People who rent a room, film themselves at home or just want a warmer evening would like a low sun on their wall without drilling or wiring anything. They need a sunset projection lamp: a small table lamp with a tilting head that throws a yellow-to-orange disc with a crisp, brighter rim onto a wall, ceiling or floor.

It stands on a shelf or bedside table, indoors and dry, and runs for whole evenings. It plugs into an ordinary USB-A socket and is switched without touching the lamp. The owner aims it by hand while it is lit, and it must stay where it is put. Owners will also want other colours, so they must be able to change the colour at home without tools. Nothing hard under the lamp may touch the furniture.

The maker builds metal lamps. Its largest blanking press gives 45 tonnes, and nobody on the line can be asked to set a joint by feel.

| Item | Target or limit |
|---|---|
| Yearly volume | 50,000 |
| Width on the table | 110 mm at most |
| Height, head at its highest | 240 mm at most |
| Mass with lead | 600 g at most |
| Tipping | stays up when leaned 25°, at any head angle |
| Disc at 1 m | 1.3 m across or more |
| Aim | from straight down to straight up |
| Torque to tilt the head, its weight balanced out | at least 1.5 times the moment of its own weight, 0.25 N m at most |
| Hand leaning on the head | 50 N down on its middle, at either end of travel |
| Supply | USB-A, 5 V, 0.9 A at most |
| Lead | 1 m or longer |
| Outside of the head | 60 °C at most in a 25 °C room |

The designer's answer:

**The disc sets the head**

I start with the light, because it fixes the head, and the head loads everything below it. A 1.3 m disc at 1 m needs a half angle of 33°. A bare LED behind a hole gives a soft patch with no rim, so I want a lens that crowds its outer rays together.

A stock 54 mm pressed-glass condenser has an elliptic dome with half axes of 30 and 42 mm. Its tip radius is 30²/42 = 21.4 mm, so its focal length is 21.4/0.47 = 46 mm. With the LED at the focus, about 30 mm behind the flat, the beam would be narrow and the head much deeper. I put the LED close up instead, with 2 mm of air before the colour film. A ray at 40° in the glass then meets the dome 18 mm off axis and leaves at 37°. One at 42° leaves within a degree of that. The outer rays pile up there, which makes the bright rim. The disc is 2 × 1 m × tan 37° = 1.5 m.

The colour is a loose 0.2 mm dichroic film under the lens. Slanting rays pass a different band from straight ones, which shades the disc from yellow to orange. To change it, the owner unscrews a front ring by hand. The lens sits in a 54.3 mm nest, the ring's thread is M64 × 0.75 outside that, and the head comes out at 67 mm across and 24.5 mm deep, with the dome standing out 15 mm.

**Current and heat**

Three 11 Ω resistors in parallel and 0.35 Ω of lead drop 2 V beside a 3 V LED: 2/4.02 = 0.5 A, or 2.5 W. A driver chip would waste less, but the supply has current to spare. With a 2.8 V LED and no lead resistance the draw is 2.2/3.67 = 0.6 A.

The board stands on an 11 mm pedestal. In moulded plastic, 1.5 W through its 21 mm circle would need 1.5 × 0.011/(0.2 × 0.000346) = 240 K, so the housing is aluminium. Turning it from bar would cut away more than half the metal and could not leave the ribs and lug inside, so it is die-cast. Casting asks for draft (1.5° outside, 2.5° inside), ribs in place of a thick lens step, and four cores in the pedestal. The thread, nest, pedestal and socket are machined afterwards. A filled silicone pad, squeezed from 0.5 to 0.4 mm, joins board to pedestal. The board itself is 1 mm FR4, which adds at least 1.5 × 0.001/(0.3 × 0.000284) = 18 K, and more if the heat doesn't spread over the whole pad. It needs copper vias under the LED, which aren't in the model yet, and the LED's temperature over a whole evening has to be worked out before release.

**A joint that nobody has to set**

The head weighs about 170 g, 40 mm from the pivot: 0.17 × 9.81 × 0.04 = 0.067 N m. I want about 0.19 N m of friction.

The simple joint is a tongue pinched between two cheeks by a screw. It would need the screw set to a light preload by feel, the turning tongue would work it loose, and a little wear would lose the grip. So the M3 screw is driven tight, at 0.8 N m, and draws both cheeks onto a 5 mm steel sleeve. The tongue rides on that sleeve between a 1 mm nylon washer and two disc springs. The stack is 1 + 2.8 + 2 × 0.6 = 5 mm, which squeezes each spring by 0.15 mm and gives about 268 N. Friction is 268 × (0.10 × 3.9 + 0.125 × 2.65) = 193 N mm, greased.

Fork and tongue are turned from free-cutting brass and chrome plated. The tongue's flank meets the slot floor 92.75° from upright each way. At the downward stop the front ring passes the fork with about 0.85 mm to spare, which is what sets the tongue's length.

The cord could run through pole and joint, but a 3 mm cord cannot pass a 2.8 mm tongue. It leaves the housing beside the tongue, through a snap-in strain relief bush.

**Keeping it upright within 600 g**

With only a sheet-metal base, the lamp tips at about 17°. A solid aluminium base of the same outline would bring the lamp to about 710 g. I use a drawn 0.8 mm steel shell, 100 mm across, closed underneath by a 97 mm steel plate. At 3 mm the plate weighs about 178 g. In the worst pose, with the head leaned some 50° forward, the centre of gravity is 12 mm off axis and 67 mm up. The sole's edge is at 48 mm, so the lamp tips at atan(36/67) = 28°. A 2 mm plate lands at about 25° with nothing in hand; a 6 mm one takes the lamp to 710 g. Blanking 3 mm takes about π × 100 × 3 × 300 = 283 kN, 29 tonnes, within the press.

The plate is dimpled so that the nut under it stays 3.5 mm off the table, and the lamp tube's end 2.5 mm. A 2 mm ring of tacky silicone gel is the sole, and the shell's rim hangs 1 mm clear.

The pole is 13 mm aluminium tube, 90.5 mm long. Its 9 mm bore is already the core size for M10 × 1, so both ends are only faced and tapped. A threaded lamp tube clamps pole, shell, spacer and plate together.

**A hand on the head**

With the head level, 50 N on its middle acts 41.3 mm from the pole's axis, inside the 48 mm sole, so the lamp stays down and the joint goes to its stop. The moment is 2,065 N mm, and about 3% more on the dome at the upward stop. That gives 67 MPa in the threaded lamp tube (section modulus 31 mm³), 33 MPa in the fork's stud neck and 15 MPa in the pole's tapped end. In the tube, each 1,000 N of the nut's clamping adds 1,000/16 = 62 MPa, so the nut's torque must be calculated and specified before release. The tongue's neck sees 50 × 32.5/39.8 = 41 MPa. Soft brass yields at about 125 MPa. At the stop the tongue's flank also bears on the edge of the slot floor, 6.25 mm from the pivot, with 2,065/6.25 = 330 N. How far that edge beds in is to be tested.

**Bought parts and assembly**

Bought parts are the lens, O-ring cushion, lamp tube, nut, washers, spacer, sleeve, springs, screws, bush, and a 1.2 m lead with switch and plug.

1. Screw the lamp tube into the pole with threadlocker. Add shell, spacer, plate, lock washer and nut, tighten to the torque still to be specified, and bond on the gel sole with silicone adhesive.
2. Press the nylon washer onto the sleeve, dry. Grease and stack tongue and springs, push the stack into the fork, drive the pivot screw and screw the fork into the pole.
3. Feed the cord into the housing and solder it to the board. Fit thermal pad, board and bush.
4. Plug the housing onto the tongue and drive the cross screw from the mouth. Film, lens and cushion cover it, and the ring closes the head.

**Check against the brief**

| Target | Verdict |
|---|---|
| Volume | to be tested in a first run; processes chosen for 50,000 |
| Width | met, 100 mm |
| Height | met, 214 mm at most, head leaned slightly back |
| Mass | met, 530 g, and about 15 g more for the cord |
| Tipping | met by calculation, about 28° without the lead; with it, to be tested |
| Disc | 1.5 m by calculation; size and rim to be tested |
| Aim | met, 92.75° each way from upright; aimed straight down, the base catches the middle of the disc |
| Tilt torque | met as drawn, 0.19 N m, 2.8 times the head's moment; **missed at the ends of the scatter** |
| 50 N on the head | bending alone met by calculation at both stops, the lamp tube's preload still to be added; wear of the stop's edge, and whether the gel sole then keeps the shell's rim off the table, to be tested |
| Supply | met, 0.5 A, and 0.6 A with a 2.8 V LED and no lead resistance |
| Lead | met, 1.2 m |
| Temperature | 3 W/(10 W/m²K × 0.0101 m²) = 30 K, so 55 °C; to be tested |

The tilt torque is the weakest point. Washer and tongue tolerances move the spring force between roughly 157 and 396 N, and with the spread in friction that gives 0.09 to 0.34 N m, or 1.25 × 0.34 = 0.43 N m where stock springs run 25% over their load. The loosest joint still holds the head but misses the 1.5 margin; the stiffest is heavy to turn. Setting joints by hand is no way out, so the tongue must become slightly thinner, and tongue, nylon washer, sleeve length and the springs' own load be held to closer limits, until the springs stay between 157 × 0.10/0.09 = 174 N and 396 × 0.25/0.34 = 291 N. Those limits have to be worked out and the friction behind them measured, and washer, sleeve and springs may then cost more than stock ones.

Tilting takes about 2.6 N at the head's edge, while 1.2 N there tips an upright lamp that merely stands on its base. On a foam sole, a user who didn't steady the base with the other hand could push the lamp off its shelf. That is why the sole is tacky gel. It has to hold the base down against (0.25 + 0.067)/0.075 = 4.2 N at the head's edge, which raising a level head can take; its grip on wood and paint, and any mark it leaves, have to be tested. Where it doesn't grip, the base still needs the other hand; whether that will do is an open question to the buyer. The LED can sit up to 0.35 mm off the lens axis if all plays add up. Powder coat on the ring's faces can cut the cushion's 15% squeeze to a few per cent. It then seals nothing, and the lens rim's own 0.1 mm can use up what is left and let the lens rattle, so the ring's end and the housing's shoulder under it must be masked.

I have yet to draw the closer knuckle fits: the model below still has the 2.8 mm tongue. Those fits, the board's vias, the LED's temperature, the nut's torque and the gel's tests hold up release.

design.py (build123d, millimetres) builds the pieces and their assembly, and ends with product, the parts list, where each made piece names the folder of its shop programs. Its other words: bodies: what moves as one, the first standing still; joins: how the copies of a body hold; joints: a tree, each at 0 in the pose drawn; holds_by: the pair that keeps a setting, or hand, or load; flexible: thin and springy; stops: copies that meet at the end of a range; cables: drawn only; order: each copy with the way it comes from, and how far; show: about six seconds of the product at work; yearly: how many are made in a year; spec: the ratings, loads, sizes and flows of such a product.

FILE: design.py
"""Sunset projection lamp: a weighted base, a pole, a friction knuckle and a tilting head with a dome lens."""
from math import cos, degrees, radians, sin, sqrt, tan

from build123d import *


# Base
BASE_D, BASE_H = 100, 22.5
BASE_LIFT = 1  # the shell's rim clears the table
BASE_BEVEL = 1.7
BASE_BLEND = 1.3  # a drawn shell blends the bevel's edges
SHELL_T = 0.8
WEIGHT_D, WEIGHT_T = 97, 3  # a flat plate that closes the base and backs the pad
CROWN_D, WEIGHT_SLOPE, WEIGHT_BEND = 24, 50, 6  # the weight's dimple for the nut
SPACER_BORE, SPACER_D, SPACER_L = 10.5, 16, 10  # between shell and weight
FOOT_D, FOOT_HOLE, FOOT_T = 96, 44, 2  # a ring, which leaves the nut free
CROWN_Z = BASE_H - SHELL_T - SPACER_L - WEIGHT_T

# Pole, with M10 x 1 lamp threads
POLE_D, POLE_L = 13, 90.5
LAMP_THREAD, LAMP_PITCH, LAMP_HOLE = 10, 1, 10.4
POLE_BORE, POLE_TAPPED = LAMP_THREAD - LAMP_PITCH, 17
NIPPLE_L, NIPPLE_IN, NIPPLE_BORE = 35, 15, 7.5
LOCK_BORE, LOCK_D, LOCK_T = 10.2, 18.1, 2.2  # DIN 127 B
BASE_NUT_AF, BASE_NUT_T = 14, 3  # thin lamp nut

# Knuckle: fork and tongue have their origin on the pivot, which runs along x.
# The screw draws both cheeks tight on a sleeve, on which tongue and springs ride: nothing that turns touches it.
# The friction washer is pressed flush on the sleeve's end, as a flange that carries them on their way into the slot.
FORK_D = 12.5
FORK_RISE, FORK_STUD = 25, 15  # shoulder to pivot, and the stud below
FORK_NECK, RELIEF = 8.6, 2  # thread relief
SLOT_W, SLOT_FLOOR = 5, 5.8  # as wide as the sleeve is long; the floor stops the tongue each way
LEAD_IN_Z = 4.9  # above this the near cheek is bevelled, and squeezes the springs as they are pushed in
SLEEVE_D, SLEEVE_BORE = 5, 3.2  # its length is +0/-0.05, which the screw takes up at 0.8 N m
NYLON_BORE, NYLON_D, NYLON_T = 4.9, 10, 1  # friction washer between the tongue and the tapped cheek, tight on the sleeve
DISC_D, DISC_BORE, DISC_T, DISC_FREE = 10, 5.2, 0.5, 0.75  # DIN 2093 A, two with their inner edges together
DISC_SET = 0.6  # 268 N, which gives 0.19 N m of friction when greased
PIVOT_D, PIVOT_PITCH, PIVOT_L = 3, 0.5, 10  # M3
PIVOT_HOLE, HEAD_HOLE, HEAD_SEAT = 3.4, 6.1, 4  # counterbored hole in the near cheek
TONGUE_D, TONGUE_EYE = 11, 5.1
FLATS_TO, COLLAR_TO = 7.2, 8.8
SHANK_D, SHANK_L, SHANK_NECK = 7.95, 14, 7.4  # plugs into the housing
CROSS_D, CROSS_PITCH, CROSS_L, CROSS_AT = 3, 0.5, 10, 9.5  # an M3 screw across the shank keys and clamps it
TONGUE_FROM, TONGUE_TO = NYLON_T - SLOT_W / 2, SLOT_W / 2 - 2 * DISC_SET
PIVOT_Z = BASE_H + POLE_L + FORK_RISE
STOP = 90 + degrees((SLOT_FLOOR - TONGUE_D / 2) / (FORK_D / 2))
POSE = 77  # tilt of the head, forward from upright

# Head: z runs from the housing's back along the beam, and the tongue lies toward -y
HEAD_D, HEAD_H = 67, 24.5
BACK_BEVEL, FRONT_BEVEL = 1.4, 1
DRAFT_OUT = 1.5
APERTURE = 50
RING_SKIRT = 8  # the ring is a flush cap that the fingers turn
RING_THREAD, RING_PITCH, RING_PLAY = 64, 0.75, 0.08  # M64 x 0.75, 6H on 6g
RING_RELIEF, RING_NECK, RING_GROOVE = 1.2, 62.8, 64.2  # thread reliefs on the housing and in the ring
RIM_Z, FLOOR, MOUTH_D, DRAFT_IN = 22, 2.5, 59, 2.5  # 2 of wall stay under the thread
RIB_T, RIB_OUT, RIB_STEP = 2, 5, 45  # ribs round the wall seat and centre the lens
CORNER_R, ROOT_R = 2, 0.8
TONGUE_Z, TONGUE_HOLE, LUG_W, LUG_Y = 9, 8, 12, 18.5  # reamed socket in a lug on the wall
SPOT_Y, SPOT_D = 32.5, 11.5  # spot face for the tongue's collar
CROSS_HOLE, CROSS_HEAD, CROSS_SUNK = 3.4, 6.72, 0.3  # ISO 10642, sunk below the film
CORD_D = 3
CORD_ANGLE, CORD_Z, SHEATH_IN = 27, 9, 10  # cord entry beside the tongue
CORD_HOLE, CORD_FLATS = 7, 6.3  # the flats keep the strain relief bush from turning
CORD_SPOT_R, CORD_SPOT_D = 29.7, 10.5  # spot face that thins the wall, with its coat, to what the bush snaps on
CORD_LAND = 0.3  # a flat cast inside the wall, on which the bush's barbs bear
BUSH_D, BUSH_HEAD, BUSH_PANEL, BUSH_TAIL = 10, 4.2, 1.6, 6.3
SHOULDER_Z = HEAD_H - RING_SKIRT
CROSS_Y = CROSS_AT - SPOT_Y

# Optics: a stock 54 mm condenser with an elliptic dome
DOME_OUT, DOME_R, DOME_L = 15, 30, 42  # stand-out, and the ellipse's half axes
LENS_D, LENS_EDGE, DOME_D = 54, 3.5, 50  # rim and back ground to 0.1
NEST_D, NEST_LEAD = 54.3, 1  # turned in the ribs for lens and film
FILTER_D, FILTER_T = 53.5, 0.2
CUSHION_CORD, CUSHION_GAP = 2, 1.7  # 40 Shore A and dusted with talc, so that the ring turns by hand
DOME_H = round(DOME_L * (1 - sqrt(1 - (DOME_D / 2 / DOME_R) ** 2)), 1)
LENS_Z = HEAD_H + DOME_OUT - DOME_H - LENS_EDGE
SEAT_Z = LENS_Z - FILTER_T
LIP_Z = LENS_Z + LENS_EDGE + CUSHION_GAP

# LED board: a flat-topped LED stands close behind the lens, which spreads its light over 75 degrees
BOARD_D, BOARD_T = 34, 1
LED_H, LED_GAP = 0.5, 2  # the LED with its solder, and the air between it and the film
SCREW_D, SCREW_PITCH, SCREW_L, SCREW_R, SCREW_ANGLE = 2.5, 0.45, 5, 14, 60  # M2.5
SCREW_HOLE, SCREW_TAPPED, SCREW_DRILLED = 2.7, 5, 6.5
BED_D, BOSS_D = 21, 6  # a faced pedestal takes the board's heat to the floor
CORE_D, CORE_R, CORE_DRAFT = 4.8, 5.3, 3  # four cores round its solid middle keep it castable
THERMAL_D, THERMAL_T, WELL_D, WELL_DEPTH = 19, 0.5, 19.4, 0.4  # the pad lies in a well of the pedestal
WIRE_PADS = [(14, 2), (14, -2)]  # plus and minus
BOARD_Z = SEAT_Z - LED_GAP - LED_H - BOARD_T
WELL_Z = BOARD_Z - WELL_DEPTH
SCREWS = [(side * SCREW_R * cos(radians(SCREW_ANGLE)), side * SCREW_R * sin(radians(SCREW_ANGLE))) for side in (1, -1)]
CORES = [(CORE_R * cos(radians(angle)), CORE_R * sin(radians(angle))) for angle in range(SCREW_ANGLE, 360, 90)]

# Lead, 1.2 m long
SWITCH_L, SWITCH_W, SWITCH_H = 48, 17, 10
BUTTON_D, BUTTON_IN, BUTTON_OUT, BUTTON_TRAVEL = 8, 3, 2.5, 1.5
PLUG_W, PLUG_H, PLUG_L = 12, 4.5, 12  # USB-A
GRIP_W, GRIP_H, GRIP_L, GRIP_TAIL = 16, 8, 19, 9
SWITCH_AT, PLUG_AT = (-75, 165), (-154, 25)  # where they lie on the table
COIL_AT, COIL_R, COIL_TURNS = (-120, 131), 34, 3  # spare cord

UP = (Align.CENTER, Align.CENTER, Align.MIN)
DOWN = (Align.CENTER, Align.CENTER, Align.MAX)


def outside_r(z):
    """The radius of the housing's drafted wall."""
    return HEAD_D / 2 - (SHOULDER_Z - z) * tan(radians(DRAFT_OUT))


def shell_form(inset=0):
    """The solid inside the base shell's outer face, or inside its inner face with inset = SHELL_T."""
    r, top = BASE_D / 2 - inset, BASE_H - inset
    bevel = BASE_BEVEL - inset * (1 - tan(radians(22.5)))
    with BuildPart() as form:
        with BuildSketch(Plane.XZ) as section:
            Polygon((0, BASE_LIFT), (r, BASE_LIFT), (r, top - bevel), (r - bevel, top), (0, top), align=None)
            fillet(section.vertices().filter_by(lambda v: v.X > 0 and v.Y > BASE_LIFT), BASE_BLEND - inset)
        revolve()
    return form.part


def make_base_shell():
    with BuildPart() as shell:
        add(shell_form())
        add(shell_form(SHELL_T), mode=Mode.SUBTRACT)
        Hole(LAMP_HOLE / 2)
    return shell.part


def weight_form(out=0, r=WEIGHT_D / 2):
    """The solid under the weight's lower face, or under its upper face with out = WEIGHT_T."""
    crown = CROWN_D / 2 + out * tan(radians(WEIGHT_SLOPE / 2))
    foot = crown + (CROWN_Z - FOOT_T) / tan(radians(WEIGHT_SLOPE))
    top, brim = CROWN_Z + out, FOOT_T + out
    with BuildPart() as form:
        with BuildSketch(Plane.XZ) as section:
            Polygon((0, -r), (r, -r), (r, brim), (foot, brim), (crown, top), (0, top), align=None)
            fillet(section.vertices().sort_by_distance((crown, top))[0], WEIGHT_BEND + out)
            fillet(section.vertices().sort_by_distance((foot, brim))[0], WEIGHT_BEND + WEIGHT_T - out)
        revolve()
    return form.part


def make_weight():
    with BuildPart() as weight:
        add(weight_form(WEIGHT_T))
        add(weight_form(), mode=Mode.SUBTRACT)
        Hole(LAMP_HOLE / 2)
    return weight.part


def make_foot_pad():
    with BuildPart() as pad:
        Cylinder(FOOT_D / 2, FOOT_T, align=UP)
        Hole(FOOT_HOLE / 2)
    return pad.part


def make_pole():
    with BuildPart() as pole:
        Cylinder(POLE_D / 2, POLE_L, align=UP)
        Hole(POLE_BORE / 2)
        with Locations((0, 0, 0), (0, 0, POLE_L - POLE_TAPPED)):
            Cylinder(LAMP_THREAD / 2, POLE_TAPPED, align=UP, mode=Mode.SUBTRACT)
    return pole.part


def relieved_stud(d, length, neck):
    """A stud that rises from a shoulder on z = 0, with a relief and a lead-in."""
    with BuildPart() as stud:
        Cylinder(neck / 2, RELIEF, align=UP)
        with Locations((0, 0, RELIEF)):
            Cylinder(d / 2, length - RELIEF, align=UP)
        chamfer(stud.edges().sort_by(Axis.Z)[-1], (d - neck) / 2)
    return stud.part


def ball_ended_bar(d, length):
    """A bar from z = 0 to length, which ends in a half ball below z = 0."""
    with BuildPart() as bar:
        with BuildSketch(Plane.XZ):
            with BuildLine():
                Polyline((0, -d / 2), (0, length), (d / 2, length), (d / 2, 0))
                CenterArc((0, 0), d / 2, 0, -90)
            make_face()
        revolve()
    return bar.part


def make_fork():
    with BuildPart() as fork:
        add(ball_ended_bar(FORK_D, FORK_RISE), rotation=(180, 0, 0))
        with Locations((0, 0, -FORK_RISE)):
            add(relieved_stud(LAMP_THREAD, FORK_STUD, FORK_NECK), rotation=(180, 0, 0))
        with BuildSketch(Plane.XZ):
            with Locations((0, -SLOT_FLOOR)):
                Rectangle(SLOT_W, FORK_D, align=(Align.CENTER, Align.MIN))
            with Locations((SLOT_W / 2, LEAD_IN_Z)):
                Polygon((0, 0), (1, 1), (0, 1), align=None)
        extrude(amount=FORK_D, both=True, mode=Mode.SUBTRACT)
        with Locations(Plane.YZ):
            Cylinder(PIVOT_D / 2, FORK_D, align=DOWN, mode=Mode.SUBTRACT)  # the tapped cheek
        with Locations(Plane.YZ.offset(FORK_D / 2)):
            CounterBoreHole(PIVOT_HOLE / 2, HEAD_HOLE / 2, FORK_D / 2 - HEAD_SEAT, FORK_D / 2)
    return fork.part


def make_tongue():
    with BuildPart() as tongue:
        add(ball_ended_bar(TONGUE_D, COLLAR_TO))
        with Locations((0, 0, COLLAR_TO)):
            add(relieved_stud(SHANK_D, SHANK_L, SHANK_NECK))
        with Locations((TONGUE_FROM - TONGUE_D / 2, 0, FLATS_TO), (TONGUE_TO + TONGUE_D / 2, 0, FLATS_TO)):
            Box(TONGUE_D, 2 * TONGUE_D, 2 * TONGUE_D, align=DOWN, mode=Mode.SUBTRACT)
        with Locations(Plane.YZ):
            Hole(TONGUE_EYE / 2)
        with Locations(Plane.XZ * Pos(0, COLLAR_TO + CROSS_AT)):
            Hole(CROSS_D / 2)
    return tongue.part


def housing_casting(stock=0):
    """The housing before it is machined, with stock on rim, spigot, shoulder, lens nest and pedestal."""
    rim, shoulder, seat, bed = (z + stock for z in (RIM_Z, SHOULDER_Z, SEAT_Z, BOARD_Z))
    spigot, nest, slope = RING_THREAD / 2 + stock, NEST_D / 2 - stock, tan(radians(DRAFT_IN))
    with BuildPart() as cup:
        with BuildSketch(Plane.XZ):
            Polygon((0, 0), (outside_r(0) - BACK_BEVEL, 0), (outside_r(BACK_BEVEL), BACK_BEVEL), (outside_r(shoulder), shoulder),
                    (spigot + (rim - shoulder) * slope, shoulder), (spigot, rim), (0, rim), align=None)
        revolve()
        with BuildSketch(Plane.XY.offset(rim)) as pocket:
            Circle(MOUTH_D / 2)
            with PolarLocations(MOUTH_D / 2, 360 // RIB_STEP - 1, RIB_STEP - 90, 360 - RIB_STEP):
                SlotOverall(2 * RIB_OUT, RIB_T, mode=Mode.SUBTRACT)
            with Locations((0, -MOUTH_D / 2)):
                RectangleRounded(LUG_W, MOUTH_D - 2 * LUG_Y, CORNER_R, mode=Mode.SUBTRACT)
            with PolarLocations(MOUTH_D / 2, 1, CORD_ANGLE - 90):
                Rectangle(2 * CORD_LAND, CORD_SPOT_D, mode=Mode.SUBTRACT)
            fillet(pocket.vertices().filter_by(lambda v: Vector(v.X, v.Y).length > MOUTH_D / 2 - 0.01 and abs(v.Y) > 0.01), CORNER_R)
        extrude(amount=FLOOR - rim, taper=DRAFT_IN, mode=Mode.SUBTRACT)
        with BuildSketch(Plane.XY.offset(bed)) as pedestal:
            SlotCenterToCenter(2 * SCREW_R, BOSS_D, rotation=SCREW_ANGLE)
            Circle(BED_D / 2)
            fillet(pedestal.vertices().filter_by(lambda v: Vector(v.X, v.Y).length < SCREW_R and abs(v.Y) > 0.01), CORNER_R)
        extrude(amount=FLOOR - bed, taper=-DRAFT_IN)
        with Locations(*[(x, y, bed) for x, y in CORES]):
            Cone(CORE_D / 2 - (bed - FLOOR) * tan(radians(CORE_DRAFT)), CORE_D / 2, bed - FLOOR, align=DOWN, mode=Mode.SUBTRACT)
        fillet(cup.edges().filter_by_position(Axis.Z, FLOOR - 0.01, FLOOR + 0.01), ROOT_R)
        with Locations((0, 0, seat)):
            Cone(nest - (rim - seat) * slope, nest, rim - seat, align=UP, mode=Mode.SUBTRACT)
    return cup.part


def wall_plane(angle, z, r):
    """A plane on the housing's wall, whose normal points outward, at an angle from the tongue."""
    return Plane(Rot(0, 0, angle) * Pos(0, -r, z) * Rot(90, 0, 0))


def make_housing():
    r, neck, nest = RING_THREAD / 2, RING_NECK / 2, NEST_D / 2
    with BuildPart() as housing:
        add(housing_casting())
        with BuildSketch(Plane.XZ):  # the ring's thread outside, the lens's nest inside
            Polygon((HEAD_D, SHOULDER_Z), (HEAD_D, RIM_Z), (neck, RIM_Z), (r, RIM_Z - r + neck), (r, SHOULDER_Z + RING_RELIEF),
                    (neck, SHOULDER_Z + RING_RELIEF), (neck, SHOULDER_Z), align=None)
            Polygon((0, SEAT_Z), (nest, SEAT_Z), (nest, RIM_Z - NEST_LEAD), (nest + NEST_LEAD, RIM_Z), (0, RIM_Z), align=None)
        revolve(mode=Mode.SUBTRACT)
        with Locations((0, 0, BOARD_Z)):
            Hole(WELL_D / 2, WELL_DEPTH)
            with Locations(*SCREWS):
                Hole(SCREW_D / 2, SCREW_TAPPED)
                Hole((SCREW_D - SCREW_PITCH) / 2, SCREW_DRILLED)
        with Locations((0, CROSS_Y, SEAT_Z)):
            CounterSinkHole(CROSS_HOLE / 2, CROSS_HEAD / 2 + CROSS_SUNK, SEAT_Z - TONGUE_Z, 90)
        with Locations(wall_plane(0, TONGUE_Z, SPOT_Y)):
            Cylinder(SPOT_D / 2, 2, align=UP, mode=Mode.SUBTRACT)
            Hole(TONGUE_HOLE / 2, SHANK_L + 2)
        with Locations(wall_plane(CORD_ANGLE, CORD_Z, CORD_SPOT_R)):
            Cylinder(CORD_SPOT_D / 2, BUSH_HEAD, align=UP, mode=Mode.SUBTRACT)
        with BuildSketch(wall_plane(CORD_ANGLE, CORD_Z, CORD_SPOT_R)):
            Circle(CORD_HOLE / 2)
            Rectangle(2 * CORD_HOLE, CORD_FLATS, mode=Mode.INTERSECT)
        extrude(amount=-2 * BUSH_PANEL, mode=Mode.SUBTRACT)
    return housing.part


def make_front_ring():
    """It has the head's coordinates, and screws home on the housing's shoulder."""
    with BuildPart() as ring:
        with Locations((0, 0, SHOULDER_Z)):
            Cylinder(HEAD_D / 2, RING_SKIRT, align=UP)
        chamfer(ring.edges().sort_by(Axis.Z)[-1], FRONT_BEVEL)
        with Locations((0, 0, LIP_Z)):
            Cylinder(RING_THREAD / 2, RING_SKIRT, align=DOWN, mode=Mode.SUBTRACT)
            Cylinder(RING_GROOVE / 2, RING_RELIEF, align=DOWN, mode=Mode.SUBTRACT)
        Hole(APERTURE / 2)
    return ring.part


def make_filter():
    with BuildPart() as film:
        Cylinder(FILTER_D / 2, FILTER_T, align=UP)
    return film.part


def make_led_board():
    with BuildPart() as board:
        Cylinder(BOARD_D / 2, BOARD_T, align=UP)
        with Locations(*SCREWS):
            Hole(SCREW_HOLE / 2)
    return board.part


def make_thermal_pad():  # drawn free
    with BuildPart() as pad:
        Cylinder(THERMAL_D / 2, THERMAL_T, align=UP)
    return pad.part


# Bought parts

def make_lens():
    with BuildPart() as lens:
        with BuildSketch(Plane.XZ):
            with Locations((0, LENS_EDGE + DOME_H - DOME_L)):
                Ellipse(DOME_R, DOME_L)
            with Locations((0, LENS_EDGE)):
                Rectangle(DOME_R, DOME_L, align=Align.MIN, mode=Mode.INTERSECT)
            Rectangle(LENS_D / 2, LENS_EDGE, align=Align.MIN)
        revolve()
    return lens.part


def make_cushion():
    with BuildPart() as cushion:
        Torus((DOME_D + CUSHION_CORD) / 2, CUSHION_CORD / 2)
    return cushion.part


def make_washer(bore, d, t):
    with BuildPart() as washer:
        Cylinder(d / 2, t, align=UP)
        Hole(bore / 2)
    return washer.part


def make_disc_spring():  # drawn free
    with BuildPart() as disc:
        with BuildSketch(Plane.XZ) as section:
            Polygon((DISC_D / 2, 0), (DISC_D / 2, DISC_T), (DISC_BORE / 2, DISC_FREE), (DISC_BORE / 2, DISC_FREE - DISC_T), align=None)
            fillet(section.vertices(), 0.12 * DISC_T)
        revolve()
    return disc.part


def make_base_nut():
    with BuildPart() as nut:
        with BuildSketch():
            RegularPolygon(BASE_NUT_AF / 2, 6, major_radius=False)
        extrude(amount=BASE_NUT_T)
        Hole(LAMP_THREAD / 2)
    return nut.part


def make_button_screw(d, length, head_d, head_h, key):
    with BuildPart() as screw:
        Cylinder(head_d / 2, head_h, align=UP)
        fillet(screw.edges().sort_by(Axis.Z)[-1], 0.8 * head_h)
        Cylinder(d / 2, length, align=DOWN)
        chamfer(screw.edges().sort_by(Axis.Z)[0], 0.12 * d)
        with BuildSketch(Plane.XY.offset(head_h)):
            RegularPolygon(key / 2, 6, major_radius=False)
        extrude(amount=-0.6 * head_h, mode=Mode.SUBTRACT)
    return screw.part


def make_tongue_screw():
    with BuildPart() as screw:
        Cylinder(CROSS_D / 2, CROSS_L, align=DOWN)
        chamfer(screw.edges().sort_by(Axis.Z)[0], 0.1 * CROSS_D)
        Cone(CROSS_D / 2, CROSS_HEAD / 2, (CROSS_HEAD - CROSS_D) / 2, align=DOWN)
        with BuildSketch():
            RegularPolygon(1, 6, major_radius=False)
        extrude(amount=-1.3, mode=Mode.SUBTRACT)
    return screw.part


def make_cord_bush():  # closed on the cord
    r = CORD_HOLE / 2
    with BuildPart() as bush:
        Cylinder(r - 0.1, BUSH_PANEL, align=DOWN)
        with Locations((0, 0, -BUSH_PANEL)):
            Cone(r - 0.8, r + 0.5, BUSH_TAIL - BUSH_PANEL, align=DOWN)  # snaps behind the wall
        Box(BUSH_D, CORD_FLATS - 0.2, 2 * BUSH_TAIL, mode=Mode.INTERSECT)
        Cylinder(BUSH_D / 2, BUSH_HEAD, align=UP)
        fillet(bush.edges().sort_by(Axis.Z)[-1], 0.8)
        Hole(CORD_D / 2)
        with Locations((0, -0.6, -BUSH_PANEL)):
            Cylinder(CORD_D / 2, 2 * BUSH_PANEL, mode=Mode.SUBTRACT)  # the halves kink the cord into this pocket
        Box(BUSH_D, 0.3, BUSH_TAIL, align=DOWN, mode=Mode.SUBTRACT)
    return bush.part


def make_switch_case():
    with BuildPart() as case:
        with BuildSketch():
            RectangleRounded(SWITCH_L, SWITCH_W, 6)
        extrude(amount=SWITCH_H)
        fillet(case.edges().filter_by(Plane.XY), 2)
        with Locations((0, 0, SWITCH_H)):
            Hole(BUTTON_D / 2 + 0.2, BUTTON_IN + BUTTON_TRAVEL)
        with Locations(*[Plane((side * SWITCH_L / 2, 0, SWITCH_H / 2), z_dir=(side, 0, 0)) for side in (1, -1)]):
            Hole(CORD_D / 2, 6)
    return case.part


def make_switch_button():
    with BuildPart() as button:
        Cylinder(BUTTON_D / 2, BUTTON_IN + BUTTON_OUT, align=UP)
        fillet(button.edges().sort_by(Axis.Z)[-1], 0.8)
    return button.part

def make_plug_grip():
    with BuildPart() as grip:
        Box(GRIP_W, GRIP_H, GRIP_L, align=DOWN)
        fillet(grip.edges().filter_by(Axis.Z), 2.4)
        with Locations((0, 0, -GRIP_L)):
            Cone(CORD_D / 2 + 0.6, CORD_D / 2 + 1.4, GRIP_TAIL, align=DOWN)
        with Locations((0, 0.3 - PLUG_H / 2, 0)):  # carries the contacts
            Box(PLUG_W - 0.6, 1.9, PLUG_L - 0.3, align=(Align.CENTER, Align.MIN, Align.MIN))
    return grip.part

def make_plug_shell():
    with BuildPart() as shell:
        with BuildSketch():
            RectangleRounded(PLUG_W, PLUG_H, 0.5)
            Rectangle(PLUG_W - 0.6, PLUG_H - 0.6, mode=Mode.SUBTRACT)
        extrude(amount=PLUG_L)
        with Locations((0, 0, PLUG_L / 2)), GridLocations(5.6, 0, 2, 1):
            Box(2.3, 2 * PLUG_H, 2.3, mode=Mode.SUBTRACT)
    return shell.part


pivot = Pos(0, 0, PIVOT_Z)
across = pivot * Plane.YZ.location
arm = pivot * Rot(POSE, 0, 0)
head = arm * Rot(90, 0, 0) * Pos(0, COLLAR_TO + SPOT_Y, -TONGUE_Z)
entry = head * wall_plane(CORD_ANGLE, CORD_Z, CORD_SPOT_R).location
switch = Pos(*SWITCH_AT)
plug = Pos(*PLUG_AT, GRIP_H / 2) * Rot(90, 0, 0)
under_crown = Pos(0, 0, CROWN_Z) * Rot(180, 0, 0)

if __name__ == "__main__":
    board_screw = make_button_screw(SCREW_D, SCREW_L, 4.7, 1.4, key=1.5)
    disc_spring = make_disc_spring()
    assembly = Compound(children=[
        make_base_shell(),  # Base shell-1
        make_weight(),  # Weight-1
        make_foot_pad(),  # Foot pad-1
        Pos(0, 0, BASE_H) * make_pole(),  # Pole-1
        Pos(0, 0, BASE_H + NIPPLE_IN - NIPPLE_L) * make_washer(NIPPLE_BORE, LAMP_THREAD, NIPPLE_L),  # Nipple-1
        Pos(0, 0, CROWN_Z + WEIGHT_T) * make_washer(SPACER_BORE, SPACER_D, SPACER_L),  # Base spacer-1
        under_crown * make_washer(LOCK_BORE, LOCK_D, LOCK_T),  # Lock washer-1
        under_crown * Pos(0, 0, LOCK_T) * make_base_nut(),  # Base nut-1
        pivot * make_fork(),  # Fork-1
        across * Pos(0, 0, -SLOT_W / 2) * make_washer(SLEEVE_BORE, SLEEVE_D, SLOT_W),  # Pivot sleeve-1
        across * Pos(0, 0, -SLOT_W / 2) * make_washer(NYLON_BORE, NYLON_D, NYLON_T),  # Friction washer-1
        *[across * Pos(0, 0, TONGUE_TO + DISC_SET) * Rot(flip, 0, 0) * Pos(0, 0, -DISC_FREE) * disc_spring for flip in (0, 180)],  # Disc spring
        across * Pos(0, 0, HEAD_SEAT) * make_button_screw(PIVOT_D, PIVOT_L, 5.7, 1.65, key=2),  # Pivot screw-1
        arm * make_tongue(),  # Tongue-1
        head * Pos(0, CROSS_Y, SEAT_Z - CROSS_SUNK) * make_tongue_screw(),  # Tongue screw-1
        head * make_housing(),  # Housing-1
        head * Pos(0, 0, BOARD_Z - THERMAL_T) * make_thermal_pad(),  # Thermal pad-1
        head * Pos(0, 0, BOARD_Z) * make_led_board(),  # LED board-1
        *[head * Pos(x, y, BOARD_Z + BOARD_T) * board_screw for x, y in SCREWS],  # Board screw
        head * Pos(0, 0, SEAT_Z) * make_filter(),  # Colour filter-1
        head * Pos(0, 0, LENS_Z) * make_lens(),  # Lens-1
        head * Pos(0, 0, LIP_Z - CUSHION_GAP / 2) * make_cushion(),  # Cushion ring-1
        head * make_front_ring(),  # Front ring-1
        entry * make_cord_bush(),  # Cord bush-1
        switch * make_switch_case(),  # Switch case-1
        switch * Pos(0, 0, SWITCH_H - BUTTON_IN) * make_switch_button(),  # Switch button-1
        plug * make_plug_grip(),  # Plug grip-1
        plug * make_plug_shell(),  # Plug shell-1
    ])


def way(place, x, y, z):
    """A direction or move of that place, in the lamp's frame."""
    return list((place * Pos(x, y, z)).position - place.position)


def on(body, place, point, direction):
    """A point that a cable passes."""
    return [body, list((place * Pos(*point)).position), way(place, *direction)]


def thread(male, d, pitch, start, end, axis=(0, 0, 1)):
    return {"male": male, "d": d, "pitch": pitch, "from": [start * a for a in axis], "to": [end * a for a in axis]}


beam = way(head, 0, 0, 1)
sheath_end = on("head", entry, (0, 0, -SHEATH_IN), (0, 0, -1))
cord = [
    on("head", entry, (0, 0, -SHEATH_IN), (0, 0, 1)),
    on("head", entry, (0, 0, BUSH_HEAD), (0, 0, 1)),
    ["stand", [12, 17, 108], [0, 0.1, -1]],
    ["stand", [15, 19, 78], [0.15, 0.1, -1]],
    ["stand", [21, 22, 63], [0.7, 0.4, -0.75]],
    ["stand", [38, 36, 52.5], [0.4, 1, -0.2]],
    ["stand", [27, 59, 51], [-0.6, 0.8, -0.05]],
    ["stand", [2, 98, 40], [-0.5, 0.85, -0.42]],
    ["stand", [-12, 122, 23], [-0.45, 0.75, -0.7]],
    ["stand", [-27, 147, 3], [-0.6, 0.8, -0.25]],
    on("stand", switch, (SWITCH_L / 2, 0, SWITCH_H / 2), (-1, 0, 0)),
]
coil = [on("stand", Pos(*COIL_AT, CORD_D * (0.5 + quarter / 4)) * Rot(0, 0, 90 * quarter), (0, COIL_R, 0), (-1, 0, 0))
        for quarter in range(4 * COIL_TURNS + 2)]

SWITCH = "in-line latching push switch, ABS case, single-pole, 12 V 2 A"
PLUG = "USB plug, USB-A, moulded on a 3 mm two-core lead 1.2 m long, 5 V 2 A"
BLACK = "#171312 paint"

product = {
    "name": "Sunset projection lamp",
    "yearly": 50000,
    "pieces": {
        "Base shell": {"folder": "base_shell", "material": "steel DC01", "finish": BLACK},
        "Weight": {"folder": "weight", "material": "steel DC01", "finish": "zinc steel"},
        "Foot pad": {"folder": "foot_pad", "material": "silicone", "finish": "black rubber"},  # a soft, tacky gel
        "Pole": {"folder": "pole", "material": "aluminium 6063-T6", "finish": BLACK,
                 "threads": [thread(False, LAMP_THREAD, LAMP_PITCH, z, z + POLE_TAPPED) for z in (0, POLE_L - POLE_TAPPED)]},
        "Fork": {"folder": "fork", "material": "brass C360", "finish": "chrome",
                 "threads": [thread(True, LAMP_THREAD, LAMP_PITCH, -FORK_RISE - RELIEF, -FORK_RISE - FORK_STUD),
                             thread(False, PIVOT_D, PIVOT_PITCH, -SLOT_W / 2, -FORK_D / 2, axis=(1, 0, 0))]},
        "Tongue": {"folder": "tongue", "material": "brass C360", "finish": "chrome"},
        "Housing": {"folder": "housing", "material": "aluminium A380", "finish": BLACK,
                    "threads": [thread(True, RING_THREAD, RING_PITCH, SHOULDER_Z + RING_RELIEF, RIM_Z)]},
        "Front ring": {"folder": "front_ring", "material": "aluminium 6061-T6", "finish": BLACK,
                       "threads": [thread(False, RING_THREAD, RING_PITCH, SHOULDER_Z, LIP_Z - RING_RELIEF)]},
        "Colour filter": {"folder": "colour_filter", "material": "PET", "finish": "#ffb000 clear plastic"},  # a dichroic multilayer
        "Thermal pad": {"folder": "thermal_pad", "material": "silicone", "finish": "grey rubber"},  # a soft, ceramic-filled grade
        "LED board": {"folder": "led_board", "material": "FR4", "finish": "black plastic"},
        "Lens": {"bought": "pressed borosilicate plano-convex condenser lens 54 mm, with flange", "material": "glass", "finish": "clear glass", "grams": 62},
        "Cushion ring": {"bought": "ORING 50x2", "material": "silicone", "finish": "black rubber"},
        "Nipple": {"bought": "threaded lamp tube M10x1 x 35, zinc plated steel", "material": "zinc steel", "finish": "zinc steel", "grams": 6.7,
                   "threads": [thread(True, LAMP_THREAD, LAMP_PITCH, 0, NIPPLE_L)]},
        "Lock washer": {"bought": "spring lock washer M10, DIN 127 B, 10.2 x 18.1 x 2.2", "material": "zinc steel", "finish": "zinc steel", "grams": 2.6},
        "Base nut": {"bought": "thin panel nut M10x1, hexagon 14, 3 thick, brass", "material": "brass", "finish": "nickel", "grams": 2.5,
                     "threads": [thread(False, LAMP_THREAD, LAMP_PITCH, 0, BASE_NUT_T)]},
        "Base spacer": {"bought": "steel round spacer M10 x 10, bore 10.5, outside 16, zinc plated", "material": "zinc steel", "finish": "zinc steel", "grams": 9},
        "Pivot screw": {"bought": "ISO7380 M3x10", "finish": "zinc steel"},
        "Pivot sleeve": {"bought": "steel round spacer M3 x 5, bore 3.2, outside 5, zinc plated", "material": "zinc steel", "finish": "zinc steel", "grams": 0.45},
        "Friction washer": {"bought": "nylon retaining washer for a 5 mm shank, 4.9 x 10 x 1", "material": "pa6", "finish": "white plastic", "grams": 0.07},
        "Disc spring": {"bought": "disc spring DIN 2093 A, 10 x 5.2 x 0.5, 325 N", "material": "spring steel 51CrV4", "finish": "blackened steel", "grams": 0.22, "flexible": True},
        "Tongue screw": {"bought": "ISO10642 M3x10"},
        "Board screw": {"bought": "ISO7380 M2.5x5"},
        "Cord bush": {"bought": "strain relief bushing, hole 7 x 6.3, round cord 3", "material": "pa6", "finish": "black plastic", "grams": 0.45},
        "Switch case": {"bought": SWITCH, "material": "ABS", "finish": "black plastic", "grams": 6},
        "Switch button": {"bought": SWITCH, "material": "ABS", "finish": "black plastic", "grams": 0.3},
        "Plug grip": {"bought": PLUG, "material": "PVC", "finish": "black plastic", "grams": 5.5},
        "Plug shell": {"bought": PLUG, "material": "stainless steel 304", "finish": "nickel", "grams": 0.9},
    },
    "bodies": {
        "stand": ["Base shell-1"],
        "head": ["Tongue-1", "Tongue screw-1", "Housing-1", "Thermal pad-1", "LED board-1", "Board screw-1", "Board screw-2",
                 "Colour filter-1", "Lens-1", "Cushion ring-1", "Front ring-1", "Cord bush-1"],
        "button": ["Switch button-1"],
    },
    "joins": [
        ["Foot pad-1", "Weight-1", "glue"],  # silicone adhesive
        ["Cord bush-1", "Housing-1", "snap"],
        ["Friction washer-1", "Pivot sleeve-1", "press"],
        ["Nipple-1", "Pole-1", "glue"],  # threadlocker
        ["Fork-1", "Pole-1", "glue"],  # threadlocker
        ["Pivot screw-1", "Fork-1", "glue"],  # threadlocker
    ],
    "joints": [
        {"name": "tilt", "type": "hinge", "on": "stand", "moves": "head", "at": [0, 0, PIVOT_Z], "axis": [-1, 0, 0],
         "range": [POSE - STOP, POSE + STOP], "holds_by": ["Friction washer-1", "Tongue-1"]},
        {"name": "press", "type": "slide", "on": "stand", "moves": "button", "at": [*SWITCH_AT, SWITCH_H], "axis": [0, 0, -1],
         "range": [0, BUTTON_TRAVEL], "holds_by": ["Switch button-1", "Switch case-1"]},  # the switch's own spring returns it
    ],
    "stops": [{"joint": "tilt", "at": POSE + end, "between": ["Tongue-1", "Fork-1"]} for end in (-STOP, STOP)],
    "cables": [
        {"d": CORD_D, "finish": "black plastic", "through": cord},
        {"d": CORD_D, "finish": "black plastic", "through": [
            on("stand", switch, (-SWITCH_L / 2, 0, SWITCH_H / 2), (-1, 0, 0)), *coil, on("stand", plug, (0, 0, -GRIP_L - GRIP_TAIL), (0, 0, 1))]},
        *[{"d": 1, "finish": finish, "through": [sheath_end, on("head", head, (x + 2, y - 6, FLOOR + 3), (0, 1, 0)),
                                                  on("head", head, (x, y, BOARD_Z), (0, 0, 1))]}
          for (x, y), finish in zip(WIRE_PADS, ("red plastic", "black plastic"))],
    ],
    "order": [
        {"put": ["Base shell-1"]},
        {"group": "post", "steps": [{"put": ["Pole-1"]}, {"put": ["Nipple-1"], "from": [0, 0, -1], "travel": 20}]},
        {"put": ["@post"], "from": [0, 0, 1], "travel": 25},
        *[{"put": [copy], "from": [0, 0, -1], "travel": 25} for copy in ("Base spacer-1", "Weight-1", "Lock washer-1", "Base nut-1", "Foot pad-1")],
        {"group": "knuckle", "steps": [
            {"put": ["Fork-1"]},
            {"group": "eye", "steps": [  # the sleeve is pressed in dry; the rest is greased, stacked on it and carried to the slot washer down
                {"put": ["Friction washer-1"]},
                *[{"put": [copy], "from": [1, 0, 0], "travel": 10} for copy in ("Pivot sleeve-1", "Tongue-1", "Disc spring-1", "Disc spring-2")]]},
            {"put": ["@eye"], "from": [0, 0, 1], "travel": 15},
            {"put": ["Pivot screw-1"], "from": [1, 0, 0], "travel": 15}]},
        {"put": ["@knuckle"], "from": [0, 0, 1], "travel": 20},
        # The lead comes whole; its free end goes through the wall and is soldered to the board, and the bush is closed on it last
        {"put": ["Switch case-1", "Switch button-1"], "from": [0, 0, 1], "travel": 20},
        {"put": ["Plug grip-1", "Plug shell-1"], "from": [0, 0, 1], "travel": 20},
        {"group": "projector", "steps": [
            {"put": ["Housing-1"]},
            {"put": ["Thermal pad-1"], "from": beam, "travel": 20},
            {"put": ["LED board-1"], "from": beam, "travel": 20},
            {"put": ["Board screw-1", "Board screw-2"], "from": beam, "travel": 20},
            {"put": ["Cord bush-1"], "from": way(entry, 0, 0, 1), "travel": 12}]},
        {"put": ["@projector"], "from": way(arm, 0, 0, 1), "travel": 20},
        *[{"put": [copy], "from": beam, "travel": 25} for copy in ("Tongue screw-1", "Colour filter-1", "Lens-1", "Cushion ring-1", "Front ring-1")],
    ],
    "show": [
        {"move": {"press": BUTTON_TRAVEL}, "seconds": 0.4},
        {"light": True, "seconds": 0.6},
        {"move": {"press": 0}, "seconds": 0.3},
        {"move": {"tilt": POSE}, "seconds": 1.5},
        {"move": {"tilt": POSE + 70}, "seconds": 1.2},
        {"move": {"tilt": 0}, "seconds": 2},
    ],
    "spec": {"volts": 5, "watts": 2.5, "ip": 20, "grams": 530, "loads": [{"joint": "tilt", "newtons": 50}]},
}
